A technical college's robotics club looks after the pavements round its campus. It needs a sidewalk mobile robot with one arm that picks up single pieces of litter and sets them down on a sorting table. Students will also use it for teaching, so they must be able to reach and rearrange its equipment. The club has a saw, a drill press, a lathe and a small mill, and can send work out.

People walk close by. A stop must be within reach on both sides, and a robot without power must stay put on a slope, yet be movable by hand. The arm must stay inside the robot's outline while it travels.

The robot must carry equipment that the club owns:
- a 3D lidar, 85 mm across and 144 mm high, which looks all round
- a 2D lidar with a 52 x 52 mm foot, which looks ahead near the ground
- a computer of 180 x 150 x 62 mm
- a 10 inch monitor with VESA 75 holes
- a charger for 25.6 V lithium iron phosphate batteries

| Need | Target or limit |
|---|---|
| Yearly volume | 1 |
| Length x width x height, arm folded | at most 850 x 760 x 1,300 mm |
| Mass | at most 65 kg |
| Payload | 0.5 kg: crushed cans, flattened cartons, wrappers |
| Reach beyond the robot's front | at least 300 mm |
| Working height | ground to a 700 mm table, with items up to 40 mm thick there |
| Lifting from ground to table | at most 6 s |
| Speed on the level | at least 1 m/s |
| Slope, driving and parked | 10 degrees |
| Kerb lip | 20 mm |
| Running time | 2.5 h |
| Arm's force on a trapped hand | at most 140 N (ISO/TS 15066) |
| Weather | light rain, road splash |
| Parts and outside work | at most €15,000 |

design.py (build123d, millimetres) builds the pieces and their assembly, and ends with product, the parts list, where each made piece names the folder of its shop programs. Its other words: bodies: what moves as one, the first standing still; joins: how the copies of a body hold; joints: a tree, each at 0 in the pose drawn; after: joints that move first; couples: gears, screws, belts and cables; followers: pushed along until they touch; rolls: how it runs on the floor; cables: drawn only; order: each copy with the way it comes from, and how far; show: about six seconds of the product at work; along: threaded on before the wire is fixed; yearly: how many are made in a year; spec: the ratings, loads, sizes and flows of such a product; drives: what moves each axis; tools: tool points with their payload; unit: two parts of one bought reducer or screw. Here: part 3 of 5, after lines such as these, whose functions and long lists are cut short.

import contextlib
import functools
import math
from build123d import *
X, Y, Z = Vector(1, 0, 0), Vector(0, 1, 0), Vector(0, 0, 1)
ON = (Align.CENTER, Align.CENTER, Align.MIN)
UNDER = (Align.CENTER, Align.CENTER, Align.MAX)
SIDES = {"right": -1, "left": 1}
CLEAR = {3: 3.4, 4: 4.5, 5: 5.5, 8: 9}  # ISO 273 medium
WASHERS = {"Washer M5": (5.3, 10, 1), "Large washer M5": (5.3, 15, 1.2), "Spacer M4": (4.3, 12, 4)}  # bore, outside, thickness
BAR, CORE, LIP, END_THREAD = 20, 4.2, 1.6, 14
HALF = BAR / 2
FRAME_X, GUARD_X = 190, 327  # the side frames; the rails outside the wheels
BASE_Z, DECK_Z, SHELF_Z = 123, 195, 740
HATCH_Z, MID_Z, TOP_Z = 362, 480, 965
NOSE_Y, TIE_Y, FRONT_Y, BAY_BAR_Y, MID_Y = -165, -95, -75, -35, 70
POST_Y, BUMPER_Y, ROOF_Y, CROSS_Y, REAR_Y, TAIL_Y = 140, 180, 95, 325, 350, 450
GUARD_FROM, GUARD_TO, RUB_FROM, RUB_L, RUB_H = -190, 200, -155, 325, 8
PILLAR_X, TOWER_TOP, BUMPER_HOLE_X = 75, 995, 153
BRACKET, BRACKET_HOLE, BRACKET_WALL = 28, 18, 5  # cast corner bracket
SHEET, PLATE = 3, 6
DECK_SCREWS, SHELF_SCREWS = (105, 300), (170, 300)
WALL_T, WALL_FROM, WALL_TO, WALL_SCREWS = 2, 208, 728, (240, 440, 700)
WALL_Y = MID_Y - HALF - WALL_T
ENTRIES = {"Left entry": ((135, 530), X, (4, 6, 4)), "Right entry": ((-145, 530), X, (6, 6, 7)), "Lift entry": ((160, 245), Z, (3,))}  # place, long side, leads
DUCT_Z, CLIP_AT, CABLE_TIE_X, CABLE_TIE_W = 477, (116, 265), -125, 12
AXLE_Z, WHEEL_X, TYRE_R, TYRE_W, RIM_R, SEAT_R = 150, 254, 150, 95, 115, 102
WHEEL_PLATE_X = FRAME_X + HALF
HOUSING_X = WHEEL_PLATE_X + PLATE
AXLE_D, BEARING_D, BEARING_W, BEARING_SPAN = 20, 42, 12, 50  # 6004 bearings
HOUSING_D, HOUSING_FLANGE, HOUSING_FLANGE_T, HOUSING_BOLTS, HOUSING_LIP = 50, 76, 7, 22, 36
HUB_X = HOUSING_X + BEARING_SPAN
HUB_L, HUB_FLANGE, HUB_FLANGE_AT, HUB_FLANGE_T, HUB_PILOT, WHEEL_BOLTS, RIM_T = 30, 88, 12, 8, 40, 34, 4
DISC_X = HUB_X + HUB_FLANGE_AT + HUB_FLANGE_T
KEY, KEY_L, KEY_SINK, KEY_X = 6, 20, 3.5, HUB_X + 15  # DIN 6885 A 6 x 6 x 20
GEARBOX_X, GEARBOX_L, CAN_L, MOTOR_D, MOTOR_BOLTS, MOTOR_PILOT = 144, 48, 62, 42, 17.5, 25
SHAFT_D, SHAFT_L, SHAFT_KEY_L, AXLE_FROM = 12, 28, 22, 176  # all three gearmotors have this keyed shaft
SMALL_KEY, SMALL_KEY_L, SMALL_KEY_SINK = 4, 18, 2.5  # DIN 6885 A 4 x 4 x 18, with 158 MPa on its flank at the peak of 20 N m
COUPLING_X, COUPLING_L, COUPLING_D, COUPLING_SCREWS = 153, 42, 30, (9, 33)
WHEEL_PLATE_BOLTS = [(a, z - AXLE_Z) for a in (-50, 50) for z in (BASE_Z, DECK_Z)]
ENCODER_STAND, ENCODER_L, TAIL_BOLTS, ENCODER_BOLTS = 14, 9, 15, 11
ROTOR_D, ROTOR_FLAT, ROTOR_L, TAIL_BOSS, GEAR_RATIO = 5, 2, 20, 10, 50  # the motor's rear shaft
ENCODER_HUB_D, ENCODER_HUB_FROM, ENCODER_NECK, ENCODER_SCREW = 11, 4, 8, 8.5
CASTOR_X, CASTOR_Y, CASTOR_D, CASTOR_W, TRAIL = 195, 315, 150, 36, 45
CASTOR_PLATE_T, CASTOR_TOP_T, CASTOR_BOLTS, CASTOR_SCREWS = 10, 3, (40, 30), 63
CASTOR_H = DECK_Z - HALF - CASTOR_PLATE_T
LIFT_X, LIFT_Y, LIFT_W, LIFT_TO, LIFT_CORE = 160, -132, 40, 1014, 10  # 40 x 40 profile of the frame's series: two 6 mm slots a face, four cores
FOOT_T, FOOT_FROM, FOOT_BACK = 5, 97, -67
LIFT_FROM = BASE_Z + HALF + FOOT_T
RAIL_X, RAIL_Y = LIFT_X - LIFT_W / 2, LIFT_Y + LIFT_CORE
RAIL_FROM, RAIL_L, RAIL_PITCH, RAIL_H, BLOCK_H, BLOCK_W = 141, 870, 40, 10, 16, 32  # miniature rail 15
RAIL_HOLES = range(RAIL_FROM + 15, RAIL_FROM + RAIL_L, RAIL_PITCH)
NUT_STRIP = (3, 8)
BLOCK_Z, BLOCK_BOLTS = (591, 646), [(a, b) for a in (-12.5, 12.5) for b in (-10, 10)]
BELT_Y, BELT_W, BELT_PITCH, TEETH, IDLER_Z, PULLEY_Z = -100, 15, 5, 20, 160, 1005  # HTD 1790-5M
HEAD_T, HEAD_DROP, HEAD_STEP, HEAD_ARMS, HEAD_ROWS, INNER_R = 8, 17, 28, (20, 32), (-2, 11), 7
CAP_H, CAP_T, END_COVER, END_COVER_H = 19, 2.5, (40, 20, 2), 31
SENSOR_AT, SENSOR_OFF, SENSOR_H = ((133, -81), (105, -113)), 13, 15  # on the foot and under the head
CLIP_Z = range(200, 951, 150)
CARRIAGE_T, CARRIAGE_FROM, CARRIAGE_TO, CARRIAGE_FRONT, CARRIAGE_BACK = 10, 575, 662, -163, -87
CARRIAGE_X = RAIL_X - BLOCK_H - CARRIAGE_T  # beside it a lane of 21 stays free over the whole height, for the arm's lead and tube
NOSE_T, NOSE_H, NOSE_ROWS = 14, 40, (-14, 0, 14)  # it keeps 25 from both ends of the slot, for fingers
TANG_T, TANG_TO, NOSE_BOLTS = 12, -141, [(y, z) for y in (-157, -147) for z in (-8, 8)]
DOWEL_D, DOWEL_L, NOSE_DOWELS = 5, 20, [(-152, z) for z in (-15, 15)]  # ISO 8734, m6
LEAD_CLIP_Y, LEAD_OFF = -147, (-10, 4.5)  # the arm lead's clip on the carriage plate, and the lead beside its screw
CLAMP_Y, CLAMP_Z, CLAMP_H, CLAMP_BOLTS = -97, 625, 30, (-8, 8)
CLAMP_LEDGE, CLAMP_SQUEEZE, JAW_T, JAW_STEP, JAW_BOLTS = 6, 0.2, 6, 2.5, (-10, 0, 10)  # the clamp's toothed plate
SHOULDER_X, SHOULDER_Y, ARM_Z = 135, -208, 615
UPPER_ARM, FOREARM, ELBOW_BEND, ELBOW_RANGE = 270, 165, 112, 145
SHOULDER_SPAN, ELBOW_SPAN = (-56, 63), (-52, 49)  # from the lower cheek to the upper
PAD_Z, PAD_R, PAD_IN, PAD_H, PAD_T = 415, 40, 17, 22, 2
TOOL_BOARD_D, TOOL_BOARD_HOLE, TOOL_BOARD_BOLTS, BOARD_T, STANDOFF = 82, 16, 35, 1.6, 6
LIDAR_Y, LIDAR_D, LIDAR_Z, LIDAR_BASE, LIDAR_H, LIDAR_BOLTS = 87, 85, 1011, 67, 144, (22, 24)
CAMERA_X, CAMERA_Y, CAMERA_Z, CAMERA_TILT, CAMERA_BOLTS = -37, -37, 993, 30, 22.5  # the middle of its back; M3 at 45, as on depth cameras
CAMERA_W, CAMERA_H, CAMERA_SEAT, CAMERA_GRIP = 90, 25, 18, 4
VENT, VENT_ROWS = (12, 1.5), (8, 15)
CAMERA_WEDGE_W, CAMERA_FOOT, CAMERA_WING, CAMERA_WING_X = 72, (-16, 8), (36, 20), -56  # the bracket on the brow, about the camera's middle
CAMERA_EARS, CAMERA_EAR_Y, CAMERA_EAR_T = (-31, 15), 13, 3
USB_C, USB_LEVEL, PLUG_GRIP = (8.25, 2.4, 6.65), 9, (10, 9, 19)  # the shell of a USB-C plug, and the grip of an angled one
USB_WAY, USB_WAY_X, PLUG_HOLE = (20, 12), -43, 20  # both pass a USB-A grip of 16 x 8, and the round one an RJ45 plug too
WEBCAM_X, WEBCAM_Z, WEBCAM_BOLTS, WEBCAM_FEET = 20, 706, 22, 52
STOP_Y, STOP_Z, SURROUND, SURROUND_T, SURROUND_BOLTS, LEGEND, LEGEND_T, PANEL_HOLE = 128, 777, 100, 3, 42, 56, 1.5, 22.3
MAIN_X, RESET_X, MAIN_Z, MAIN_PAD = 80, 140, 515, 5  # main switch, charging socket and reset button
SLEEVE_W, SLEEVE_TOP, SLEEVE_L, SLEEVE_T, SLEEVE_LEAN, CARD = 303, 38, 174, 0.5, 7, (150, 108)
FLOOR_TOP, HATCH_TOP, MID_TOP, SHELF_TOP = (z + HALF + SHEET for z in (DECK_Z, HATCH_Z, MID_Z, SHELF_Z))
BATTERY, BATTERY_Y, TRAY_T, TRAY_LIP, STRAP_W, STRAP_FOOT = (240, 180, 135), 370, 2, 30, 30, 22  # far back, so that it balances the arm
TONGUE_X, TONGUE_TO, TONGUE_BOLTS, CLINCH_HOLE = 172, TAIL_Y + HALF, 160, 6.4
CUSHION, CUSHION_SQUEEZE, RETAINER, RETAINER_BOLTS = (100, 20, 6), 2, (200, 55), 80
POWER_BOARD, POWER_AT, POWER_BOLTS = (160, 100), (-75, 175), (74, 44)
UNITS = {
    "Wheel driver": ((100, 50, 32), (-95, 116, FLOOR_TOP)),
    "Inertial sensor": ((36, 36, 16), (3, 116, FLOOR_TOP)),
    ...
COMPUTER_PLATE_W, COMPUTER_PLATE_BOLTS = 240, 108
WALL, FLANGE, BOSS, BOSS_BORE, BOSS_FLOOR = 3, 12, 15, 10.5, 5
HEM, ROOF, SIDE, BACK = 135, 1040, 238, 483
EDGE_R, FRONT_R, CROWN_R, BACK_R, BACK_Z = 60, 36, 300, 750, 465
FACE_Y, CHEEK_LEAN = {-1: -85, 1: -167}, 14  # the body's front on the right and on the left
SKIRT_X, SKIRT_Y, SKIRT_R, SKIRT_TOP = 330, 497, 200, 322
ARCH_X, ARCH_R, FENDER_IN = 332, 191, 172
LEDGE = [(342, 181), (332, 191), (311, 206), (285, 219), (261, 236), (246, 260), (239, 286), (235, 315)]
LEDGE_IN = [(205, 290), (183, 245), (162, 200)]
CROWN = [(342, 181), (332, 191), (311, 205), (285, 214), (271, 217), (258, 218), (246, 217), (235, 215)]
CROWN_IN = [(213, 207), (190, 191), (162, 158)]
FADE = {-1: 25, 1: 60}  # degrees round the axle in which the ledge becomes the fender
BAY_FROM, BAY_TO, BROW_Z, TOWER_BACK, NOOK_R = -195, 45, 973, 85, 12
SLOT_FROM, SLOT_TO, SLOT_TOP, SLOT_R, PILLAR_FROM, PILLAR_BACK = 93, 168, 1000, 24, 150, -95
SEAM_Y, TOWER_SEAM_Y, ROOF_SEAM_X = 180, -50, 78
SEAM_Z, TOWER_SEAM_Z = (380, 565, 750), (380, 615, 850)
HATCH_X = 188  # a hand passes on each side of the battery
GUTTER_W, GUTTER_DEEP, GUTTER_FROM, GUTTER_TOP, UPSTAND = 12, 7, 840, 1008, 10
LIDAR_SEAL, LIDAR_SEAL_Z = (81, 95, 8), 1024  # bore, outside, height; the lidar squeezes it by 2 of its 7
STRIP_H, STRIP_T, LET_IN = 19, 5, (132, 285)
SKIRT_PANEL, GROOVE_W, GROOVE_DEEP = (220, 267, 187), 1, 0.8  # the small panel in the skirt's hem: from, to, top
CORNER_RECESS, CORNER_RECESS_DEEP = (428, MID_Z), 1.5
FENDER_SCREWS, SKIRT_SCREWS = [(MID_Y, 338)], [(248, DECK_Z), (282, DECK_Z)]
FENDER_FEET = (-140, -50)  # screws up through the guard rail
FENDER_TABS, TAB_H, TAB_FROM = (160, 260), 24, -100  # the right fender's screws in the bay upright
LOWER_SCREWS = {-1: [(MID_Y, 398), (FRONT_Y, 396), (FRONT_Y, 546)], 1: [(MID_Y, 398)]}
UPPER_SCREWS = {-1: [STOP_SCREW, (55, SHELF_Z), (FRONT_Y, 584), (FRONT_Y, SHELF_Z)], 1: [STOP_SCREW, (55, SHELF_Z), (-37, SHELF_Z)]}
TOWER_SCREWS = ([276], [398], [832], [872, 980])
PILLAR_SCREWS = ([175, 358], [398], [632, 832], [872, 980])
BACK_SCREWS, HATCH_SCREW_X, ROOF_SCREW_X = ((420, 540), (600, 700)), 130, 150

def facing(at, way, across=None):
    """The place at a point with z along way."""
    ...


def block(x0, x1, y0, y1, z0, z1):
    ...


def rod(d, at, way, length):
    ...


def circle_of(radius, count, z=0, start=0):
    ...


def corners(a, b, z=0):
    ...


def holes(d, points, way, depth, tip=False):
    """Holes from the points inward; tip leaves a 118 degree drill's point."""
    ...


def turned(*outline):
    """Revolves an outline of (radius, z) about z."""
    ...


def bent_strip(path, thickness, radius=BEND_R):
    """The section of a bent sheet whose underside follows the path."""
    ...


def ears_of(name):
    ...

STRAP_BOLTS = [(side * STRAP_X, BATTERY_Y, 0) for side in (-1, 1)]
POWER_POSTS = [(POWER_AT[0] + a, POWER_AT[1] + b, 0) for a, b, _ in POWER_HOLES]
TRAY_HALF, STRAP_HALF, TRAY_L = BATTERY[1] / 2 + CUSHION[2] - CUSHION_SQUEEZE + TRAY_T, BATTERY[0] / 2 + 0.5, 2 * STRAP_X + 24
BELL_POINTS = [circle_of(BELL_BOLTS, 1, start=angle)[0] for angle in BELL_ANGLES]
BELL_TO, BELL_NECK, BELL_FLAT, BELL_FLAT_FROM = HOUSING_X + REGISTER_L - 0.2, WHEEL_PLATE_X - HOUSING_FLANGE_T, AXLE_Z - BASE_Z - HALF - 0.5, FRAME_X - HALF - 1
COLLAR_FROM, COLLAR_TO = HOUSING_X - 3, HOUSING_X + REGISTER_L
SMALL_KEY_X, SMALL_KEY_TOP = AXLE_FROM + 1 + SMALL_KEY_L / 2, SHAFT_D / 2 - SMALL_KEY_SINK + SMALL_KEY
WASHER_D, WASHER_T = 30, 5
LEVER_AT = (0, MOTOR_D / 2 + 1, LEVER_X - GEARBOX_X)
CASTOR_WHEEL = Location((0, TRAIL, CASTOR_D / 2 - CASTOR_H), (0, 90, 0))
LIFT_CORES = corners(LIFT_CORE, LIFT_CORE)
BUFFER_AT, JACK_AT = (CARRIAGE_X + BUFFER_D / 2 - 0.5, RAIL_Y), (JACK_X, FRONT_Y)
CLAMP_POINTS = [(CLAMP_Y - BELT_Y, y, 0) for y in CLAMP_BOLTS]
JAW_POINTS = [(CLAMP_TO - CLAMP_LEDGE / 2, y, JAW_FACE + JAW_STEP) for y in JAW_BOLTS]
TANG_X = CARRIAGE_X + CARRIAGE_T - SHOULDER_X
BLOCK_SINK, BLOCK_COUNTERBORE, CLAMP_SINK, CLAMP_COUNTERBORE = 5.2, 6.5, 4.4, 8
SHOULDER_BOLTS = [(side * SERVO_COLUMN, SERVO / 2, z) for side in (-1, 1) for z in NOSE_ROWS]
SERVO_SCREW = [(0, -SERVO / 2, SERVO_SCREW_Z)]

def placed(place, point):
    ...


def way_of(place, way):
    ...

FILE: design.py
def brow_y(z):
    return FACE_Y[-1] + math.tan(math.radians(CHEEK_LEAN)) * (z - SEAM_Z[2])


CAMERA_AT = Location((CAMERA_X, CAMERA_Y, CAMERA_Z), (90 + CAMERA_TILT, 0, 0))
BROW = Location((CAMERA_X, brow_y(CAMERA_Z), CAMERA_Z), (90 - CHEEK_LEAN, 0, 0))  # the brow's face behind the camera
CAMERA_POINTS = circle_of(CAMERA_BOLTS, 2)
CAMERA_EAR_POINTS = [(x, CAMERA_EAR_Y, 0) for x in CAMERA_EARS]
USB_SOCKET = Plane((-CAMERA_W / 2, 0, USB_LEVEL), Z, X)
CAMERA_LEAD = Vector(-(CAMERA_W + PLUG_GRIP[0]) / 2, 0, USB_LEVEL + 6 - PLUG_GRIP[2])  # where it leaves its plug


def make_depth_camera():
    """Its back lies at z = 0, and its USB-C socket in its right end."""
    with BuildPart() as camera:
        with BuildSketch():
            SlotOverall(CAMERA_W, CAMERA_H)
        extrude(amount=25)
        fillet(camera.edges().group_by(Axis.Z)[0], 3)
        with BuildSketch(Plane.XY.offset(25)):
            SlotOverall(80, 14)
        extrude(amount=-2, mode=Mode.SUBTRACT)
        with BuildSketch(Plane.XZ.offset(-CAMERA_H / 2)), Locations(*[(0, z) for z in VENT_ROWS]), GridLocations(VENT[0] + 2, 0, 4, 1):
            SlotOverall(*VENT)
        extrude(amount=1, mode=Mode.SUBTRACT)
        with BuildSketch(USB_SOCKET):
            SlotOverall(USB_C[0] + 0.1, USB_C[1] + 0.1)
        extrude(amount=USB_C[2] + 0.2, mode=Mode.SUBTRACT)
        holes(3, CAMERA_POINTS, Z, 6)
    return camera.part


def make_depth_camera_glass():
    with BuildPart() as glass:
        with BuildSketch(Plane.XY.offset(23)):
            SlotOverall(79.6, 13.6)
        extrude(amount=1.8)
        holes(9, [(x, 0, 24.8) for x in (-32, -17, 6, 32)], -Z, 0.6)
    return glass.part


def make_camera_plug():
    """The angled USB-C plug of the camera's lead, about the camera's back."""
    with BuildPart() as plug:
        with BuildSketch(Plane(CAMERA_LEAD)):
            RectangleRounded(*PLUG_GRIP[:2], 2)
        extrude(amount=PLUG_GRIP[2])
        fillet(plug.edges().group_by(Axis.Z)[-1], 1)
        with BuildSketch(USB_SOCKET):
            SlotOverall(*USB_C[:2])
        extrude(amount=USB_C[2])
    return plug.part


def make_camera_bracket():
    """A wedge that points the camera at the ground ahead, about the brow's face; its wing covers the lead's opening, and is slit for the lead."""
    camera, (low, high) = BROW.inverse() * CAMERA_AT, CAMERA_FOOT
    seat = [placed(camera, (0, side * CAMERA_SEAT / 2, 0)) for side in (1, -1)]
    with BuildPart() as bracket:
        with BuildSketch(Plane.YZ):
            Polygon((low, 0), (high, 0), (high, CAMERA_EAR_T), *[(p.Y, p.Z) for p in seat], (low, 1.5), align=None)
        extrude(amount=CAMERA_WEDGE_W / 2, both=True)
        with BuildSketch():
            with Locations((CAMERA_WING_X, high)):
                RectangleRounded(*CAMERA_WING, 3, align=(Align.MIN, Align.MAX))
            with Locations(*[(x, high) for x in CAMERA_EARS]):
                SlotCenterToCenter(2 * (CAMERA_EAR_Y - high), 8, rotation=90)
            with Locations((CAMERA_WING_X, 0)):
                SlotCenterToCenter(2 * (CAMERA_LEAD.X - CAMERA_WING_X), 5, mode=Mode.SUBTRACT)
        extrude(amount=CAMERA_EAR_T)
        holes(CLEAR[3], CAMERA_EAR_POINTS, Z, CAMERA_EAR_T)
        back = way_of(camera, -Z)
        holes(CLEAR[3], [placed(camera, point) for point in CAMERA_POINTS], back, CAMERA_GRIP)
        holes(6.5, [placed(camera, point) + back * CAMERA_GRIP for point in CAMERA_POINTS], back, 30)
    return bracket.part


WEBCAM_POINTS = circle_of(WEBCAM_BOLTS, 2)
WEBCAM_Y = FRONT_Y + 14


def make_webcam():
    """Its back lies at z = 0."""
    with BuildPart() as camera:
        with BuildSketch():
            RectangleRounded(70, 30, 9)
        extrude(amount=24)
        with BuildSketch(Plane.XY.offset(24)):
            RectangleRounded(52, 22, 5)
        extrude(amount=-1, mode=Mode.SUBTRACT)
        holes(12, [(0, 0, 23)], -Z, 2)
        holes(3, WEBCAM_POINTS, Z, 6)
    return camera.part


def make_webcam_holder():
    top = SHELF_Z - HALF - WEBCAM_Z
    with BuildPart() as holder:
        with BuildSketch(Plane.XY.offset(-4)), Locations((0, (top - 21) / 2)):
            RectangleRounded(82, top + 21, 6)
        extrude(amount=28)
        add(block(-WEBCAM_FEET - 8, WEBCAM_FEET + 8, top - FOOT_T, top, 4, 24))
        with BuildSketch():
            RectangleRounded(73, 33, 10)
        extrude(amount=30, mode=Mode.SUBTRACT)
        holes(CLEAR[3], WEBCAM_POINTS, -Z, 4)
        with BuildSketch():
            RectangleRounded(*USB_WAY, 3)
        extrude(amount=-4, mode=Mode.SUBTRACT)
        holes(CLEAR[5], [(side * WEBCAM_FEET, top, WEBCAM_Y - FRONT_Y) for side in (-1, 1)], -Y, FOOT_T)
    return holder.part


def make_stop_surround():
    with BuildPart() as surround:
        with BuildSketch():
            RectangleRounded(SURROUND, SURROUND, 3)
        extrude(amount=SURROUND_T)
        holes(PANEL_HOLE, [(0, 0, 0)], Z, SURROUND_T)
        holes(CLEAR[3], corners(SURROUND_BOLTS, SURROUND_BOLTS), Z, SURROUND_T)
    return surround.part


def make_stop_legend():
    with BuildPart() as legend:
        with BuildSketch():
            RectangleRounded(LEGEND, LEGEND + 6, 8)
            Circle(PANEL_HOLE / 2, mode=Mode.SUBTRACT)
        extrude(amount=LEGEND_T)
    return legend.part


def make_stop_button():
    """22 mm emergency stop; its collar seats at z = 0."""
    with BuildPart() as body:
        Cylinder(18, 14, align=ON)
        fillet(body.edges().sort_by(Axis.Z)[-1], 1.5)
        Cylinder(11, 13, align=UNDER)
        holes(18.2, [(0, 0, 14)], -Z, 8)
    return body.part


def make_stop_head():
    with BuildPart() as head:
        turned((0, 12), (9, 12), (9, 20), (17, 20), (17, 32), (0, 32))
        fillet(head.edges().sort_by(Axis.Z)[-1], 5)
    return head.part


def make_stop_contacts():
    with BuildPart() as contacts:
        with Locations((0, 0, -13)):
            Box(29, 29, 6, align=UNDER)
            Box(20, 38, 30, align=UNDER)
    return contacts.part


def make_panel_nut():
    with BuildPart() as nut:
        Cylinder(14.5, 6, align=UNDER)
        with PolarLocations(14.5, 8):
            Cylinder(1.5, 6, align=UNDER, mode=Mode.SUBTRACT)
        Hole(11)
    return nut.part


def make_main_switch():
    with BuildPart() as switch:
        Cylinder(19, 8, align=ON)
        Box(10, 36, 22, align=ON)
        fillet(switch.edges().group_by(Axis.Z)[-1], 3)
        Cylinder(11, 36, align=UNDER)
    return switch.part


def make_charging_socket():
    with BuildPart() as socket:
        Cylinder(15, 4, align=ON)
        Cylinder(11, 26, align=UNDER)
        holes(2.5, circle_of(4, 3, 4), -Z, 14)
    return socket.part


def make_socket_cap():
    with BuildPart() as cap:
        Cylinder(17, 6, align=ON)
        fillet(cap.edges().sort_by(Axis.Z)[-1], 1.5)
        holes(30, [(0, 0, 0)], Z, 4)
    return cap.part


def make_reset_button():
    with BuildPart() as button:  # under a sealed boot
        Cylinder(15, 8, align=ON)
        fillet(button.edges().sort_by(Axis.Z)[-1], 4)
        Cylinder(11, 26, align=UNDER)
    return button.part


SLEEVE_R = 20
SLEEVE_PATH = [(-SLEEVE_TOP - SLEEVE_L * math.cos(math.radians(SLEEVE_LEAN)), SLEEVE_L * math.sin(math.radians(SLEEVE_LEAN))), (-SLEEVE_TOP, 0), (0, 0)]


def make_card_sleeve():
    """Taped along its top, at y = 0; the rest stands off over the ledge."""
    with BuildPart() as sleeve:
        extrude(Plane.YZ * bent_strip(SLEEVE_PATH, SLEEVE_T, SLEEVE_R), amount=SLEEVE_W / 2, both=True)
    return sleeve.part


def make_number_card():
    with BuildPart() as card:
        with BuildSketch():
            RectangleRounded(*CARD, 2)
        extrude(amount=SLEEVE_T)
    return card.part


# ==== The skin: each body is the outside at t = 0, and lies t further in otherwise


def inset(points, t):
    curve = Edge.make_spline([Vector(p) for p in points])
    ways = [curve.tangent_at(Vector(p)) for p in points]
    return [(x - t * way.Y, r + t * way.X) for (x, r), way in zip(points, ways)]


@functools.cache
def hull(t, front=0, lean=0):
    """The upper body: upright sides, and a roof that curves down into the back."""
    centre, rise = BACK - BACK_R, ROOF - CROWN_R - BACK_Z
    crest = centre + math.sqrt((BACK_R - CROWN_R) ** 2 - rise**2)
    turn = math.degrees(math.atan2(rise, crest - centre))
    slope = math.tan(math.radians(lean))
    face_y = lambda z: front + t * math.hypot(1, slope) + slope * (z - SEAM_Z[2])
    ahead = lambda edge: all(abs(v.Y - face_y(v.Z)) < 0.01 for v in edge.vertices())
    with BuildPart() as body:
        with BuildSketch(Plane.YZ):
            with BuildLine():
                CenterArc((centre, BACK_Z), BACK_R - t, 0, turn)
                CenterArc((crest, ROOF - CROWN_R), CROWN_R - t, turn, 90 - turn)
                Polyline((crest, ROOF - t), (face_y(ROOF - t), ROOF - t), (face_y(0), 0), (BACK - t, 0), (BACK - t, BACK_Z))
            make_face()
        extrude(amount=SIDE - t, both=True)
        fillet([e for e in body.edges() if abs(e.center().X) > 1 and e.center().Z > 1 and not ahead(e)], EDGE_R - t)
        if front:
            fillet([e for e in body.edges() if ahead(e) and e.center().Z > 1], FRONT_R - t)
    return body.part


@functools.cache
def tower(t):
    """The part of the body that stands forward round the lift."""
    with BuildPart() as body:
        with BuildSketch(Plane.XZ.offset(-FACE_Y[1] - t)) as face:
            Polygon((BAY_TO + t, 0), (SIDE - t, 0), (SIDE - t, ROOF - t), (BAY_TO + t, ROOF - t), align=None)
            fillet(face.vertices().group_by(Axis.X)[-1].sort_by(Axis.Y)[-1], EDGE_R - t)
            fillet(face.vertices().group_by(Axis.X)[0].sort_by(Axis.Y)[-1], FRONT_R + 2 - t)
        extrude(amount=TOWER_BACK - FACE_Y[1] - t, dir=Y)
        fillet([e for e in body.edges().group_by(Axis.Y)[0] if e.center().Z > 1], FRONT_R - t)
    return body.part


@functools.cache
def hood(t):
    """The roof's front: the leaning face round the bay, which blends into the tower."""
    with BuildPart() as body:
        add(hull(t, FACE_Y[-1], CHEEK_LEAN))
        add(tower(t))
        add(block(-SIDE - 9, ROOF_SEAM_X + 2.5, -200, SEAM_Y + 9, SEAM_Z[2] - 9, ROOF + 9), mode=Mode.INTERSECT)
        rising = body.edges().filter_by(lambda e: BAY_TO - 1 < e.center().X < ROOF_SEAM_X and e.bounding_box().size.Z > 1)
        fillet(rising.filter_by(lambda e: e.center().Y > FACE_Y[-1] - 15), NOOK_R + t)
    return body.part


def crown_at(share, t):
    """A section through the axle, between the fender's (share 0) and the ledge's (share 1): its outer and its inner curve."""
    plain, ledge = inset(CROWN + CROWN_IN, t), inset(LEDGE, t) + [(x, r - 3 * t) for x, r in LEDGE_IN]
    points = [(u + (p - u) * share, v + (q - v) * share) for (u, v), (p, q) in zip(plain, ledge)]
    return points[:len(CROWN)], points[len(CROWN) - 1:]


@functools.cache
def fender(t, side):
    """Lofted round the axle from the ledge down to the hem, and cut flat on both sides."""
    sections = []
    for angle in range(0, 106, 5):
        outer, inner = crown_at(math.cos(math.pi / 2 * min(angle / FADE[side], 1)) ** 2, t)
        with BuildLine() as line:
            Spline(*outer)
            Spline(*inner)
            Polyline(inner[-1], (inner[-1][0], 100), (outer[0][0], 100), outer[0])
        sections.append(Location((0, 0, AXLE_Z), (90 + angle, 0, 0)) * Wire(line.edges()))
    with BuildPart() as body:
        add(Solid.make_loft(sections))
        add(block(FENDER_IN - 4, ARCH_X + 4, -105, 0, HEM - 20, AXLE_Z + 105))
        add(block(FENDER_IN + t, ARCH_X - t, -300, 0, HEM - 10, 600), mode=Mode.INTERSECT)
    return body.part


@functools.cache
def ledge_line(t):
    points = crown_at(1, t)[0]
    slope = Edge.make_spline([Vector(p) for p in points])
    slope = slope.trim(slope.param_at_point(Vector(points[2])), 1)
    return Wire([Edge.make_spline([Vector(SKIRT_X - t, SKIRT_TOP - AXLE_Z), slope @ 0], [Y, slope % 0]), slope])


@functools.cache
def arch(t):
    """The flat round face beside the wheel, which stands a little proud of the skirt."""
    with BuildPart() as body:
        with BuildSketch(Plane.XY.offset(AXLE_Z)):
            Polygon((300, 0), (ARCH_X - t, 0), (ARCH_X - t, ARCH_R - t / 2), (ARCH_X - 8 - t / 2, ARCH_R + 7 - t), (300, ARCH_R + 7 - t), align=None)
        revolve(axis=Axis((0, 0, AXLE_Z), X))
    return body.part


@functools.cache
def flank(t):
    """Skirt and ledge from the axle back to the seam."""
    line = ledge_line(t)
    with BuildPart() as body:
        with BuildSketch(Plane((0, 0, AXLE_Z), X, -Y)):
            with BuildLine():
                add(line)
                Polyline(line @ 1, (200, (line @ 1).Y), (200, -AXLE_Z), (SKIRT_X - t, -AXLE_Z), line @ 0)
            make_face()
        extrude(amount=SEAM_Y, dir=Y)
        add(arch(t) & block(0, 400, 0, SEAM_Y, 0, 600))
    return body.part

@functools.cache
def tail(t):
    """Behind the seam the ledge narrows round the corner and runs out into the back."""
    sections = []
    for k in range(16):
        point, share = ledge_line(t) @ (k / 15), (SKIRT_X - (ledge_line(0) @ (k / 15)).X) / (SKIRT_X - SIDE)
        back = SKIRT_Y + (BACK - SKIRT_Y) * share - t - 24 * max(share - 0.9, 0)
        with BuildLine() as line:
            FilletPolyline((point.X, 100), (point.X, back), (-point.X, back), (-point.X, 100), radius=SKIRT_R + (EDGE_R - SKIRT_R) * share - t)
            Line((-point.X, 100), (point.X, 100))
        sections.append(Pos(0, 0, AXLE_Z + point.Y) * Wire(line.edges()))
    with BuildPart() as body:
        add(Solid.make_loft(sections))
        extrude(Face(sections[0]), amount=SKIRT_TOP, dir=-Z)
        add(arch(t))
        add(hull(t))
    return body.part


@functools.cache
def nose(t, side):
    return hull(t, FACE_Y[side]) + fender(t, side)


@functools.cache
def waist(t, side):
    above = block(0, 400, -300, SEAM_Y, SEAM_Z[0] - 5, 600)
    return hull(t, FACE_Y[side]) + (fender(t, side) & above) + (flank(t) & above)


@functools.cache
def roof_left(t):
    return tower(t) + (hull(t) & block(ROOF_SEAM_X - 9, 300, TOWER_BACK, SEAM_Y + 9, 0, ROOF + 9))


# ==== Shell segments, cut from the skin; they stand in the robot's own coordinates


def segment(skin, box, openings=(), screws=(), inserts=()):
    """A wall with a flange along every edge. openings give their shape grown by t; screws: (point on the frame, way out); inserts: points on the side wall."""
    grown = lambda t: block(*[v + (t if k % 2 else -t) for k, v in enumerate(box)])
    bosses = [rod(BOSS, at, way, 200) for at, way in screws] + [rod(10, at, -X, 9) for at in inserts]
    room, core = skin(WALL) & grown(-WALL), skin(FLANGE) & grown(2)
    for tool in [*bosses, *[shape(WALL) for shape in openings]]:
        room -= tool
    for tool in bosses:
        core -= tool
    with BuildPart() as part:
        add(skin(0) & grown(0))
        for tool in (room, core, *[shape(0) for shape in openings]):
            add(tool, mode=Mode.SUBTRACT)
        for at, way in screws:
            holes(CLEAR[5], [at], way, BOSS_FLOOR)
            holes(BOSS_BORE, [Vector(at) + way * BOSS_FLOOR], way, 200)
        holes(4, inserts, -X, 7)
    return max(part.solids(), key=lambda solid: solid.volume)


def finished(solid, side=1):
    """The segment for the left side as it is, or mirrored for the right."""
    with BuildPart() as part:
        add(solid if side > 0 else mirror(solid, Plane.YZ, mode=Mode.PRIVATE))
    return part.part


def side_screws(points):
    return [((FRAME_X + HALF, y, z), X) for y, z in points]


def tower_screws(k):
    return [((FRAME_X, FRONT_Y - HALF, z), -Y) for z in TOWER_SCREWS[k]]


def pillar_screws(k):
    return [((PILLAR_X, TIE_Y - HALF, z), -Y) for z in PILLAR_SCREWS[k]]


def back_screws(k):
    return [((FRAME_X, REAR_Y + HALF, z), Y) for z in BACK_SCREWS[k]]


def roof_screws(side):
    return [((side * ROOF_SCREW_X, ROOF_Y, TOP_Z + HALF), Z)]


HATCH_POINTS = [((k * HATCH_SCREW_X, y + HALF, z), Y) for y, z, row in ((TAIL_Y, DECK_Z, (-1, 1)), (REAR_Y, HATCH_Z, (-1, 0, 1))) for k in row]


def stop_inserts(row):
    return [(SIDE, STOP_Y + a * SURROUND_BOLTS, STOP_Z + row * SURROUND_BOLTS) for a in (-1, 1)]


def lift_slot(t):
    """The slot in the tower's face, with a bevelled mouth."""
    def outline(y, more):
        with BuildSketch(Plane.XZ.offset(-y)) as sketch, Locations(((SLOT_FROM + SLOT_TO) / 2, SLOT_TOP / 2)):
            RectangleRounded(SLOT_TO - SLOT_FROM + 2 * more, SLOT_TOP + 2 * more, SLOT_R + more)
        return sketch.sketch.face().outer_wire()
    steps = [(FACE_Y[1] - 60, 4), (FACE_Y[1] - 1, 4), (FACE_Y[1] + 3, 0), (FACE_Y[1] + 30, 0)] if not t else [(FACE_Y[1] - 60, 2 * t), (FACE_Y[1] + 30, 2 * t)]
    return Solid.make_loft([outline(*step) for step in steps], ruled=True)


def bay_opening(t):
    with BuildPart() as opening:
        add(block(BAY_FROM - t, BAY_TO + t, -200, 10, 0, BROW_Z + t))
        fillet(opening.edges().filter_by(Axis.Y).group_by(Axis.Z)[-1], 14 + t)
    return opening.part


FENDER_POINTS = [(GUARD_X, y, BASE_Z + HALF) for y in FENDER_FEET]
TAB_POINTS = [((FRAME_X - HALF, FRONT_Y, z), -X) for z in FENDER_TABS]


def footed(solid):
    """A fender with the two feet that stand on the guard rail"""
    with BuildPart() as part:
        add(solid)
        for x, y, z in FENDER_POINTS:
            add(block(x - 6, ARCH_X - 0.5, y - 6, y + 6, z, z + 14))
        holes(4, FENDER_POINTS, Z, 8)
    return part.solid()


def make_right_fender():
    upright = lambda t: block(0, FRAME_X + HALF + t, FACE_Y[-1] - 1.5 - t, 9, 0, 500)
    with BuildPart() as part:
        add(footed(segment(lambda t: nose(t, -1), (FENDER_IN - 9, 400, -300, 0, HEM, SEAM_Z[0]), [upright])))
        for (x, y, z), way in TAB_POINTS:
            add(block(FENDER_IN + 1, x, TAB_FROM, y + 9, z - TAB_H / 2, z + TAB_H / 2))
            holes(CLEAR[5], [(x, y, z)], way, BOSS_FLOOR)
            holes(BOSS_BORE, [(x - BOSS_FLOOR, y, z)], way, BOSS_FLOOR)
    return finished(part.solid(), -1)


def make_left_fender():
    return finished(footed(segment(lambda t: nose(t, 1), (SLOT_TO - 9, 400, -300, 0, HEM, SEAM_Z[0]), [lift_slot], tower_screws(0))))


@functools.cache
def wheel_cover():
    return segment(flank, (FRAME_X + HALF, 400, 0, SEAM_Y, HEM, SEAM_Z[0]), screws=side_screws(FENDER_SCREWS))


def make_right_wheel_cover():
    return finished(wheel_cover(), -1)


def make_left_wheel_cover():
    with BuildPart() as cover:
        add(wheel_cover())
        with BuildSketch(Plane.YZ.offset(ARCH_X)):
            Rectangle(*[2 * size + GROOVE_W for size in LET_IN])
            Rectangle(*[2 * size - GROOVE_W for size in LET_IN], mode=Mode.SUBTRACT)
        extrude(amount=-GROOVE_DEEP, mode=Mode.SUBTRACT)
    return cover.part


@functools.cache
def rear_skirt():
    start, end, top = SKIRT_PANEL
    lines = block(SIDE, 400, start, end, 0, top) + block(SIDE, 400, end - GROOVE_W, end, 0, ROOF) - block(0, 400, start + GROOVE_W, end - GROOVE_W, 0, top - GROOVE_W)
    with BuildPart() as skirt:
        add(segment(tail, (HATCH_X, 400, SEAM_Y, 600, HEM, SEAM_Z[0]), screws=side_screws(SKIRT_SCREWS)))
        add(lines - tail(GROOVE_DEEP), mode=Mode.SUBTRACT)
    return skirt.solid()


def make_right_skirt():
    return finished(rear_skirt(), -1)


def make_left_skirt():
    return finished(rear_skirt())


def make_battery_hatch():
    return finished(segment(tail, (0.5 - HATCH_X, HATCH_X - 0.5, REAR_Y, 600, HEM, SEAM_Z[0] - 0.5), screws=HATCH_POINTS))


def side_panel(side, skin, z0, z1, screws, inserts=()):
    front = TOWER_SEAM_Y if side > 0 else -100
    return finished(segment(skin, (FRAME_X + HALF, 400, front, SEAM_Y, z0, z1), screws=side_screws(screws[side]), inserts=inserts), side)


def make_right_lower_side():
    return side_panel(-1, lambda t: waist(t, -1), *SEAM_Z[:2], LOWER_SCREWS)


def make_left_lower_side():
    return side_panel(1, lambda t: waist(t, 1), *SEAM_Z[:2], LOWER_SCREWS)


def make_right_upper_side():
    return side_panel(-1, lambda t: hull(t, FACE_Y[-1]), *SEAM_Z[1:], UPPER_SCREWS, stop_inserts(-1))


def make_left_upper_side():
    return side_panel(1, lambda t: hull(t, FACE_Y[1]), *SEAM_Z[1:], UPPER_SCREWS, stop_inserts(-1))


MAIN_FACE = BACK + 1


def panel_pad(x):
    """A flat pad for a 22 mm switch or socket"""
    pad = Vector(x, MAIN_FACE, MAIN_Z)
    add(rod(48, pad, -Y, 9))
    holes(36, [pad - Y * MAIN_PAD], -Y, 9)
    holes(PANEL_HOLE, [pad], -Y, MAIN_PAD)


@functools.cache
def lower_back():
    """It stays on the frame with its wiring; an upstand behind the cowl's seam turns rain back."""
    band = lambda t, top: (hull(t) & block(0, SIDE, SEAM_Y, 600, SEAM_Z[1] - WALL, top)) - hull(FLANGE + WALL + 1)
    with BuildPart() as part:
        add(segment(tail, (0, 400, SEAM_Y, 600, *SEAM_Z[:2]), screws=back_screws(0)))
        add(band(FLANGE - 1, SEAM_Z[1]))
        add(band(FLANGE + 1, SEAM_Z[1] + UPSTAND))
        panel_pad(MAIN_X)
        holes(BOSS_BORE, [(SIDE + 1, *CORNER_RECESS)], -X, 1 + CORNER_RECESS_DEEP)
    return part.solid()


def make_right_lower_back():
    return finished(lower_back(), -1)


def make_left_lower_back():
    with BuildPart() as part:
        add(lower_back())
        panel_pad(RESET_X)
    return part.part


@functools.cache
def upper_back():
    return segment(hull, (0, 400, SEAM_Y, 600, *SEAM_Z[1:]), screws=back_screws(1))


def make_right_upper_back():
    return finished(upper_back(), -1)


def make_left_upper_back():
    return finished(upper_back())


@functools.cache
def rear_roof():
    return segment(hull, (0, 400, SEAM_Y, 600, SEAM_Z[2], ROOF + 9))


def make_right_rear_roof():
    return finished(rear_roof(), -1)


def make_left_rear_roof():
    return finished(rear_roof())


def stop_ways(side):
    """Bosses for the surround's upper inserts, and the opening for the button's contacts."""
    for x, y, z in stop_inserts(1):
        add(rod(10, (side * (x - 1), y, z), -X * side, 8))
        holes(4, [(side * x, y, z)], -X * side, 7)
    add(block(side * (SIDE - 9), side * (SIDE + 1), STOP_Y - 20, STOP_Y + 20, STOP_Z - 22, STOP_Z + 22), mode=Mode.SUBTRACT)


def gutter(x0, x1):
    """Under the seam to the cowl; it leads rain down both sides, outside the decks"""
    def vault(t, length):
        body = block(t + FLANGE + 1 - SIDE, SIDE - FLANGE - 1 - t, SEAM_Y - WALL, SEAM_Y + length, 0, GUTTER_TOP - t)
        return body.fillet(EDGE_R - FLANGE - t, body.edges().filter_by(Axis.Y).group_by(Axis.Z)[-1])
    zone = lambda y0, y1: block(x0, x1, SEAM_Y + y0, SEAM_Y + y1, GUTTER_FROM, ROOF)
    for wall in (hull(WALL + 1) & zone(-WALL, 0), vault(GUTTER_DEEP, GUTTER_W) & zone(-WALL, GUTTER_W), vault(0, GUTTER_W) & zone(GUTTER_W - WALL, GUTTER_W)):
        add(wall - vault(GUTTER_DEEP + WALL, GUTTER_W))


def make_brow_roof():
    towards = lambda t: block(BAY_TO - 1 - t, 100, -200, TOWER_SEAM_Y + t, 0, ROOF + 20)
    lidar = lambda t: rod(LIDAR_D + 3 + 2 * t, (0, LIDAR_Y, 990), Z, 100)
    with BuildPart() as part:
        add(segment(hood, (-SIDE - 5, ROOF_SEAM_X, -100, SEAM_Y, SEAM_Z[2], ROOF + 5), [bay_opening, towards, lidar], roof_screws(-1)))
        stop_ways(-1)
        gutter(-SIDE, ROOF_SEAM_X)
        seal = (0, LIDAR_Y, LIDAR_SEAL_Z)
        add(rod(LIDAR_SEAL[1] + 2 * WALL, seal, Z, 2 * FLANGE) & hull(WALL - 1))
        holes(LIDAR_D + 3, [seal], Z, 2 * FLANGE)
        holes(LIDAR_SEAL[1], [Vector(seal) + Z * LIDAR_SEAL[2]], -Z, 2 * FLANGE)
        ears, inward = [placed(BROW, point) for point in CAMERA_EAR_POINTS], way_of(BROW, -Z)
        for ear in ears:
            add(rod(10, ear + inward, inward, 8))
        holes(4, ears, inward, 7)
        with BuildSketch(Plane(BROW)), Locations((USB_WAY_X, 0)):  # for the camera's lead, under the bracket
            RectangleRounded(*USB_WAY, 3)
        extrude(amount=-WALL - 1, mode=Mode.SUBTRACT)
    return part.part


def make_left_front_roof():
    with BuildPart() as part:
        add(segment(roof_left, (ROOF_SEAM_X, 400, TOWER_SEAM_Y, SEAM_Y, SEAM_Z[2], ROOF + 5), screws=roof_screws(1)))
        stop_ways(1)
        gutter(ROOF_SEAM_X, SIDE)
    return part.part


def tower_side(k, skin):
    return finished(segment(skin, (SLOT_TO - 9, 400, -300, TOWER_SEAM_Y, *TOWER_SEAM_Z[k - 1:k + 1]), [lift_slot], tower_screws(k)))


def make_lower_tower():
    return tower_side(1, lambda t: waist(t, 1))


def make_upper_tower():
    return tower_side(2, tower)


def make_tower_top():
    return finished(segment(tower, (0, 400, -300, TOWER_SEAM_Y, TOWER_SEAM_Z[2], ROOF + 9), [lift_slot], tower_screws(3) + pillar_screws(3)))


def pillar(k):
    levels = (PILLAR_FROM, *TOWER_SEAM_Z)
    return finished(segment(tower, (0, SLOT_FROM + 9, -300, PILLAR_BACK, *levels[k:k + 2]), [lift_slot], pillar_screws(k)))


def make_lower_pillar():
    return pillar(0)


def make_middle_pillar():
    return pillar(1)


def make_upper_pillar():
    return pillar(2)


@functools.cache
def fender_strip():
    """Follows the fender's hem from the guard rail round to the front bar."""
    def plan(t):
        return [(x, -math.sqrt(r * r - (AXLE_Z - HEM) ** 2)) for x, r in inset(CROWN + CROWN_IN, t)]
    with BuildPart() as strip:
        with BuildSketch(Plane.XY.offset(HEM - STRIP_H)):
            with BuildLine():
                Spline(*plan(0))
                Spline(*plan(STRIP_T))
                Line(plan(0)[0], plan(STRIP_T)[0])
                Line(plan(0)[-1], plan(STRIP_T)[-1])
            make_face()
        extrude(amount=STRIP_H, dir=Z)
        add(block(0, 400, NOSE_Y - HALF - 4, 0, 0, HEM), mode=Mode.SUBTRACT)
        add(block(GUARD_X - HALF - 1, 400, GUARD_FROM - 1, 0, 0, HEM), mode=Mode.SUBTRACT)
    return max(strip.solids(), key=lambda solid: solid.volume)


def make_right_fender_strip():
    return finished(fender_strip(), -1)


def make_left_fender_strip():
    return finished(fender_strip())


# ==== Where each copy stands, and in which order it goes in

PLACES, BODIES, JOINS, ORDER = {}, {"base": []}, [], []
bench = [ORDER]  # the lists of steps that are open: the robot's, then those of groups built aside
HERE = Location()
CAP, BUTTON, HEXAGON, GRUB = "Cap screw", "Button screw", "Hexagon bolt", "Set screw"
STANDARDS = {CAP: "ISO4762", BUTTON: "ISO7380", HEXAGON: "ISO4017", GRUB: "ISO4026"}
SCREWS = {}


def xyz(point):
    return [round(v, 3) + 0 for v in Vector(point)]


def copy_of(name, place, body="base"):
    PLACES.setdefault(name, []).append(place)
    BODIES.setdefault(body, []).append(f"{name}-{len(PLACES[name])}")
    return BODIES[body][-1]


def step(copies, way=Z, travel=60, path=None, **more):
    move = {"path": [xyz(leg) for leg in path]} if path else {"from": xyz(way), "travel": travel}
    bench[-1].append({"put": list(copies), **(move if bench[-1] else {}), **more})


def fit(name, place, way=Z, travel=60, body="base", **more):
    """Places one copy, which comes from way."""
    copy = copy_of(name, place, body)
    step([copy], way, travel, **more)
    return copy


@contextlib.contextmanager
def aside(name, way=Z, travel=100, **more):
    """What is fitted in here is built on the bench, and then goes in as one."""
    bench.append([])
    yield
    steps = bench.pop()
    bench[-1].append({"group": name, "steps": steps})
    step(["@" + name], way, travel, **more)


def along(name, points, way, travel, frame=HERE, body="base", **more):
    """Places a copy at each point of a frame, with its z along way, and fits them from there."""
    copies = [copy_of(name, frame * facing(point, way), body) for point in points]
    step(copies, way_of(frame, way), travel, **more)
    return copies


def screws(kind, size, length, points, way, grip=0, frame=HERE, body="base", washer=None, **more):
    """Screws whose heads, or the washers under them, bear grip away from the points, along way."""
    if washer:
        along(washer, [Vector(point) + way * grip for point in points], way, 3, frame, body)
        grip += WASHERS[washer][2]
    name = f"{kind} M{size}x{length}"
    SCREWS[name] = f"{STANDARDS[kind]} M{size}x{length}"
    return along(name, [Vector(point) + way * grip for point in points], way, length + 2, frame, body, **more)


def slot_nuts(points, way, slot):
    """Hammer nuts under points on a profile's face; each drops in and turns a quarter."""
    for point in points:
        at = Vector(point) - way * LIP
        fit("Slot nut", facing(at, way, slot), way, 8, turn={"at": xyz(at), "axis": xyz(way), "angle": 90})


def inserts(size, points, way, host, frame=HERE, body="base"):
    JOINS.extend([copy, host, "press"] for copy in along(f"Insert M{size}", points, way, 10, frame, body))


def bearing(name, place, way, shaft, inner_body, outer_body):
    inner, outer = copy_of(name + " inner ring", place, inner_body), copy_of(name + " outer ring", place, outer_body)
    step([inner, outer], way, 90)
    JOINS.append([inner, shaft, "press"])


def unit(place, way, travel, *parts):
    """The parts of one bought unit: (name, body), or (name, body, place in the unit)."""
    step([copy_of(name, place * (own[0] if own else HERE), body) for name, body, *own in parts], way, travel)


def glue(first, *others):
    JOINS.extend([first, other, "glue"] for other in others)


def across_bar(name, y, z, way=Z, travel=40, end=FRAME_X - HALF):
    return fit(name, facing((-end, y, z), X, Y), way, travel)


def lengthwise_bars(name, x, start, z, way=None, travel=40):
    for side in (-1, 1):
        fit(name, facing((side * x, start, z), Y, X), way or X * side, travel)


def standing_bars(name, y, start):
    for side in (-1, 1):
        fit(name, Pos(side * FRAME_X, y, start), Z, 40)


def end_screws(points, way):
    """Each goes through a bar, whose middle is the point, into the tapped end of the next; its washer bridges the slot onto the bar's solid corners."""
    screws(BUTTON, 5, 30, points, way, HALF, washer="Large washer M5")


def both(y, z, x=FRAME_X):
    return [(side * x, y, z) for side in (-1, 1)]


def side_end_screws(ys, z, x=FRAME_X):
    for side in (-1, 1):
        end_screws([(side * x, y, z) for y in ys], X * side)


def corner_bracket(at, first, second):
    """In the corner at a point, with its legs along two bars."""
    place, feet = facing(at, second, first), [(Vector(at) + a * BRACKET_HOLE, b, a) for a, b in ((first, second), (second, first))]
    for point, way, slot in feet:
        slot_nuts([point], way, slot)
    fit("Corner bracket", place, (first + second).normalized(), 20)
    for point, way, _ in feet:
        screws(BUTTON, 5, 10, [point], way, BRACKET_WALL, path=[way * 35])


def plate_on_rails(name, top, rows, across=(), nuts=()):
    """across: its screws on a cross bar; nuts: those that are pressed in from below."""
    points, place = [point for y in rows for point in both(y, top - SHEET)], Pos(0, 0, top - SHEET)
    slot_nuts(points, Z, Y)
    slot_nuts(across, Z, X)
    with aside(name.lower(), Z, 60) if nuts else contextlib.nullcontext():
        plate = fit(name, place, Z, 60)
        if nuts:
            JOINS.extend([nut, plate, "press"] for nut in along("Clinch nut", nuts, -Z, 5, place))
    screws(BUTTON, 5, 8, [*points, *across], Z, SHEET)
    for unit_name, (_, at) in UNITS.items():
        if at[2] == top:
            fit(unit_name.split("-")[0], Pos(at), Z, 80)
    screws(CAP, 3, 5, [ear for unit_name in UNITS for ear in ears_of(unit_name) if ear[2] == top], Z, 2)


def build_base():
    across_bar("Tie bar", TIE_Y, BASE_Z)
    lengthwise_bars("Sill", FRAME_X, NOSE_Y + HALF, BASE_Z)
    side_end_screws([TIE_Y], BASE_Z)
    for y, way in ((NOSE_Y, -Y), (BUMPER_Y, Y)):
        across_bar("Bumper bar", y, BASE_Z, way, end=GUARD_X - HALF)
        end_screws(both(y, BASE_Z), way)
    for side in (-1, 1):
        corner_bracket((side * (FRAME_X - HALF), BUMPER_Y - HALF, BASE_Z), -X * side, -Y)
    standing_bars("Short post", POST_Y, BASE_Z + HALF)
    for name, x, y in (("Bay upright", -FRAME_X, FRONT_Y), ("Tower upright", FRAME_X, FRONT_Y), ("Pillar post", PILLAR_X, TIE_Y)):
        fit(name, Pos(x, y, BASE_Z + HALF))
    end_screws(both(POST_Y, BASE_Z) + both(FRONT_Y, BASE_Z) + [(PILLAR_X, TIE_Y, BASE_Z)], -Z)
    lengthwise_bars("Deck rail", FRAME_X, FRONT_Y + HALF, DECK_Z)
    end_screws(both(FRONT_Y, DECK_Z), -Y)
    end_screws(both(POST_Y, DECK_Z), Z)
    for y in (BAY_BAR_Y, TAIL_Y):
        across_bar("Cross bar", y, DECK_Z)
    side_end_screws((BAY_BAR_Y, TAIL_Y), DECK_Z)


def build_decks():
    plate_on_rails("Floor plate", FLOOR_TOP, DECK_SCREWS, both(TAIL_Y, DECK_Z + HALF, TONGUE_BOLTS), STRAP_BOLTS)
    tray = fit("Battery tray", Pos(0, BATTERY_Y, FLOOR_TOP))
    glue(tray, fit("Battery cushion", facing((0, BATTERY_Y - TRAY_HALF + TRAY_T, FLOOR_TOP + TRAY_LIP - CUSHION[1] / 2 - 1), Y), Y, 20))
    fit("Battery strap", Pos(0, BATTERY_Y, FLOOR_TOP + TRAY_T))
    screws(CAP, 5, 10, STRAP_BOLTS, Z, FLOOR_TOP + 2 * TRAY_T)
    for y in (MID_Y, REAR_Y):
        standing_bars("Upright", y, DECK_Z + HALF)
        end_screws(both(y, DECK_Z), -Z)
    for side in (-1, 1):
        corner_bracket((side * FRAME_X, REAR_Y + HALF, DECK_Z + HALF), Y, Z)
    across_bar("Cross bar", REAR_Y, HATCH_Z)
    side_end_screws([REAR_Y], HATCH_Z)
    plate_on_rails("Computer plate", HATCH_TOP, (), both(REAR_Y, HATCH_Z + HALF, COMPUTER_PLATE_BOLTS))
    lengthwise_bars("Middle rail", FRAME_X, MID_Y + HALF, MID_Z)
    end_screws(both(MID_Y, MID_Z), -Y)
    end_screws(both(REAR_Y, MID_Z), Y)
    plate_on_rails("Electronics plate", MID_TOP, DECK_SCREWS)
    along("Standoff", POWER_POSTS, Z, 10, Pos(0, 0, MID_TOP))
    fit("Power board", Pos(*POWER_AT, MID_TOP + STANDOFF))
    screws(CAP, 3, 6, POWER_POSTS, Z, MID_TOP + STANDOFF + BOARD_T)
    points = [point for z in WALL_SCREWS for point in both(MID_Y - HALF, z)]
    slot_nuts(points, -Y, Z)
    wall = fit("Bay wall", facing((0, MID_Y - HALF, 0), -Y), path=[-Y * 10, -X * 450])
    screws(BUTTON, 5, 8, points, -Y, WALL_T, washer="Washer M5")
    JOINS.extend([fit(name, facing((x, WALL_Y, z), -Y, way), -Y, 10), wall, "snap"] for name, ((x, z), way, _) in ENTRIES.items())
    glue(wall, fit("Cable duct", facing((0, WALL_Y, DUCT_Z), -Y), -Y), fit("Wall clip", facing((CLIP_AT[0], WALL_Y, CLIP_AT[1]), -Y), -Y))


def build_top():
    lengthwise_bars("Shelf rail", FRAME_X, FRONT_Y + HALF, SHELF_Z)
    end_screws(both(MID_Y, SHELF_Z) + both(REAR_Y, SHELF_Z), Z)
    end_screws(both(FRONT_Y, SHELF_Z), -Y)
    across_bar("Cross bar", CROSS_Y, SHELF_Z)
    side_end_screws([CROSS_Y], SHELF_Z)
    with aside("shelf bar"):
        across_bar("Shelf bar", FRONT_Y, SHELF_Z)
        slot_nuts([(PILLAR_X, FRONT_Y - HALF, SHELF_Z)], -Y, X)
    screws(BUTTON, 5, 25, [(PILLAR_X, TIE_Y, SHELF_Z)], -Y, HALF, washer="Large washer M5")
    for side in (-1, 1):
        corner_bracket((side * (FRAME_X - HALF), FRONT_Y + HALF, SHELF_Z), -X * side, Y)
    plate_on_rails("Shelf plate", SHELF_TOP, SHELF_SCREWS)
    standing_bars("Roof post", ROOF_Y, SHELF_Z + HALF)
    end_screws(both(ROOF_Y, SHELF_Z), -Z)
    across_bar("Roof bar", ROOF_Y, TOP_Z, end=FRAME_X + HALF)
    end_screws(both(ROOF_Y, TOP_Z), Z)
    for side in (-1, 1):
        corner_bracket((side * (FRAME_X - HALF), ROOF_Y, TOP_Z - HALF), -X * side, -Z)


def build_wheel(hand):
    side, wheel = SIDES[hand], f"{hand} wheel"
    out, axis = X * side, facing((0, 0, AXLE_Z), X * side, Y * side)
    at, rearward = lambda z: axis * Pos(0, 0, z), Rot(0, 0, 180 * (side < 0))  # keys and set screws face the rear on both sides
    keyed = lambda z: at(z) * rearward
    frame_points = [placed(at(WHEEL_PLATE_X), point) for point in WHEEL_PLATE_BOLTS]
    slot_nuts(frame_points, out, Y)
    fit("Wheel plate", at(WHEEL_PLATE_X), out)
    screws(BUTTON, 5, 12, frame_points, out, PLATE, washer="Washer M5")
    with aside(f"{hand} motor", path=[-out * 10, Y * 40, -out * 25, -Z * 100]):
        lever, rear, rotor = facing(LEVER_AT, Y, X * side), Pos(0, 0, -GEARBOX_L - CAN_L) * Rot(0, 180, 0), f"{hand} rotor"
        unit(at(GEARBOX_X), out, 60, ("Wheel gearbox", "base"), ("Wheel motor", "base", Pos(0, 0, -GEARBOX_L)), ("Wheel motor shaft", wheel, rearward), ("Wheel rotor", rotor, rear),
             ("Brake lever", f"{hand} brake lever", lever), ("Brake switch", "base", lever), ("Brake switch plunger", f"{hand} brake switch", lever))
        fit("Motor bell", axis, out)
        screws(BUTTON, 4, 12, circle_of(MOTOR_BOLTS, 4, start=45), Z, PLATE, at(GEARBOX_X))
        fit("Coupling", keyed(COUPLING_X), out, body=wheel)
        screws(GRUB, 4, 6, [(0, 0, COUPLING_SCREWS[0])], X, SMALL_KEY_TOP + 6, keyed(COUPLING_X), wheel)
        tail = at(GEARBOX_X) * rear
        bracket, ears = fit("Encoder bracket", tail, -out), circle_of(ENCODER_BOLTS, 2, ENCODER_STAND, 90)
        screws(CAP, 3, 8, circle_of(TAIL_BOLTS, 2), Z, 3, tail)
        inserts(3, ears, Z, bracket, tail)
        unit(tail, -out, 25, ("Wheel encoder", "base", Pos(0, 0, ENCODER_STAND)), ("Encoder hub", rotor))
        screws(CAP, 3, 8, ears, Z, 3, tail)
        screws(GRUB, 3, 3, [(0, 0, ENCODER_SCREW)], X, ROTOR_FLAT + 3, tail, rotor)
    screws(CAP, 4, 12, BELL_POINTS[::2], -Z, 0, at(BELL_NECK), path=[-out * 40, -Z * 200])
    screws(CAP, 4, 12, BELL_POINTS[1:2], -Z, 0, at(BELL_NECK), path=[-out * 40, Z * 60, -Y * 300])
    with aside(f"{hand} axle unit", out, 120):
        axle = fit("Axle", keyed(0), body=wheel)
        bearing("Wheel bearing", at(COLLAR_TO), out, axle, wheel, "base")
        fit("Bearing spacer", at(COLLAR_TO + BEARING_W), out, 80, wheel)
        fit("Bearing housing", at(HOUSING_X), out, 100)
        bearing("Wheel bearing", at(HUB_X - BEARING_W), out, axle, wheel, "base")
        fit("Small key", keyed(SMALL_KEY_X) * Pos(SHAFT_D / 2 - SMALL_KEY_SINK, 0, 0), Y, 10, wheel)
    screws(CAP, 5, 12, corners(HOUSING_BOLTS, HOUSING_BOLTS), Z, HOUSING_FLANGE_T, at(HOUSING_X))
    screws(GRUB, 4, 6, [(0, 0, COUPLING_SCREWS[1])], X, SMALL_KEY_TOP + 6, keyed(COUPLING_X), wheel, path=[Y * 90])
    fit("Key", keyed(KEY_X) * Pos(AXLE_D / 2 - KEY_SINK, 0, 0), Y, 10, wheel)
    fit("Wheel hub", keyed(HUB_X), out, 40, wheel)
    fit("Hub washer", at(HUB_X + HUB_L), out, 10, wheel)
    screws(CAP, 8, 20, [(0, 0, HUB_L)], Z, WASHER_T, at(HUB_X), wheel)
    unit(at(WHEEL_X), out, 120, ("Rim", wheel), ("Tyre", wheel))
    screws(HEXAGON, 8, 12, circle_of(WHEEL_BOLTS, 4, start=45), Z, RIM_T, at(DISC_X), wheel)


def build_running_gear():
    for hand in SIDES:
        build_wheel(hand)
    lengthwise_bars("Guard rail", GUARD_X, GUARD_FROM, BASE_Z)
    side_end_screws((NOSE_Y, BUMPER_Y), BASE_Z, GUARD_X)
    for k, (name, side, start) in enumerate((("Right rub strip", -1, RUB_FROM), ("Left rub strip", 1, GUARD_FROM)), 1):
        JOINS.append([fit(name, facing((side * (GUARD_X + HALF), start, BASE_Z), Y, X * side), X * side, 10), f"Guard rail-{k}", "snap"])
    points = [(x, CASTOR_Y + y, DECK_Z - HALF) for x, y, _ in corners(FRAME_X, CASTOR_SCREWS)]
    slot_nuts(points, -Z, Y)
    fit("Castor plate", Pos(0, CASTOR_Y, CASTOR_H), -Z)
    screws(CAP, 5, 16, points, -Z, CASTOR_PLATE_T, washer="Washer M5")
    for hand, side in SIDES.items():
        top = Pos(side * CASTOR_X, CASTOR_Y, CASTOR_H)
        unit(top, -Z, 60, ("Castor top", "base"), ("Castor fork", f"{hand} fork"), ("Castor wheel", f"{hand} castor", CASTOR_WHEEL), ("Castor tyre", f"{hand} castor", CASTOR_WHEEL))
        screws(HEXAGON, 8, 12, corners(*CASTOR_BOLTS), -Z, CASTOR_TOP_T, top)


BELT = facing((LIFT_X, BELT_Y, IDLER_Z), -Y)
CARRIAGE = facing((CARRIAGE_X, RAIL_Y, ARM_Z), X)
SHOULDER = Pos(SHOULDER_X, SHOULDER_Y, ARM_Z)
UPPER = SHOULDER * Rot(0, 0, 180)
ELBOW = UPPER * Pos(UPPER_ARM, 0, 0)
FORE = ELBOW * Rot(0, 0, -ELBOW_BEND)
WRIST = FORE * Pos(FOREARM, 0, 0)
TOOL = Pos(WRIST.position.X, WRIST.position.Y, PAD_Z)


def build_carriage():
    with aside("carriage", -X, 60):
        fit("Carriage plate", CARRIAGE, body="carriage")
        with aside("shoulder servo", X):
            step([copy_of("Shoulder servo", SHOULDER, "carriage"), copy_of("Shoulder horn", UPPER * Pos(0, 0, SHOULDER_SPAN[1]), "upper arm")])
            screws(BUTTON, 3, 6, SERVO_SCREW, -Y, 0, SHOULDER, "carriage")
            with aside("carriage nose", Y, 60):
                tang = fit("Carriage nose", SHOULDER, body="carriage")
                pins = [copy_of("Dowel pin", SHOULDER * facing((TANG_X + TANG_T, y - SHOULDER_Y, z), -X), "carriage") for y, z in NOSE_DOWELS]
                step(pins, -X, DOWEL_L)
                JOINS.extend([pin, tang, "press"] for pin in pins)
            screws(CAP, 3, 20, SHOULDER_BOLTS, Y, NOSE_T, SHOULDER, "carriage")
        screws(CAP, 4, 16, [(CARRIAGE_X + CLAMP_SINK, y, ARM_Z + z) for y, z in NOSE_BOLTS], -X, body="carriage")
        clip = [(CARRIAGE_X, LEAD_CLIP_Y, ARM_Z)]
        along("Lead clip", clip, -X, 10, body="carriage")
        screws(BUTTON, 4, 8, clip, -X, 2, body="carriage")
    screws(CAP, 3, 8, [(a, z - ARM_Z + b, BLOCK_SINK) for z in BLOCK_Z for a, b in BLOCK_BOLTS], -Z, 0, CARRIAGE, "carriage")
    clamp = facing((CARRIAGE_X + CARRIAGE_T, BELT_Y, CLAMP_Z), X)
    fit("Belt clamp", clamp, Y, 40, "carriage")
    screws(CAP, 4, 14, CLAMP_POINTS, -Z, CARRIAGE_T - CLAMP_SINK, clamp, "carriage")
    fit("Belt clamp plate", clamp, body="carriage", path=[X * 6, Y * 40])
    screws(CAP, 3, 10, JAW_POINTS, Z, JAW_T - JAW_STEP, clamp, "carriage")

def build_column():
    profile, front = fit("Lift profile", Pos(LIFT_X, LIFT_Y, LIFT_FROM)), LIFT_Y - LIFT_W / 2
    seat = lambda z: facing((RAIL_X, RAIL_Y, z), -X, -Y)
    fit("Rail nut strip", Pos(RAIL_X + LIP + NUT_STRIP[0] / 2, RAIL_Y, RAIL_FROM), Z, RAIL_L + 10)
    fit("Guide rail", seat(RAIL_FROM), -X)
    screws(CAP, 3, 10, [(RAIL_X, RAIL_Y, z) for z in RAIL_HOLES], -X, RAIL_H - 4.5)
    covers = along("Slot clip", [(RAIL_X, LIFT_Y - LIFT_CORE, z) for z in CLIP_Z], -X, 10)
    covers += [fit("Slot cover", Pos(LIFT_X + side * LIFT_CORE, front, LIFT_FROM), -Y, 10) for side in (-1, 1)]
    JOINS.extend([copy, profile, "clamp"] for copy in covers)
    glue(profile, fit("Lift cap", facing((LIFT_X, front, LIFT_TO - CAP_H / 2), -Y), -Y, 20))
    glue(profile, fit("Lift end cover", Pos(RAIL_X - END_COVER[2], front - END_COVER[2], LIFT_TO - CAP_H - END_COVER_H), -Y, 30))
    for z in BLOCK_Z:
        fit("Guide block", seat(z), Z, 460, "carriage")
    foot, head = Pos(LIFT_X, LIFT_Y, BASE_Z + HALF), Pos(LIFT_X, LIFT_Y, LIFT_TO)
    for name, place, z, way, sensor in (("Lift foot", foot, LIFT_FROM, Z, SENSOR_AT[0]), ("Lift head", head, LIFT_TO, -Z, SENSOR_AT[1])):
        with aside(name.lower(), -way):
            fit(name, place)
            along("Buffer", [(*BUFFER_AT, z)], way, 10)
            fit("Limit sensor", facing((*sensor, z), way, -X * way.Z), way, 20)
            screws(BUTTON, 5, 8, [(*sensor, z)], way, 3)
    screws(CAP, 5, 16, LIFT_CORES, -Z, 0, foot)
    screws(BUTTON, 5, 20, LIFT_CORES, Z, HEAD_T, head)
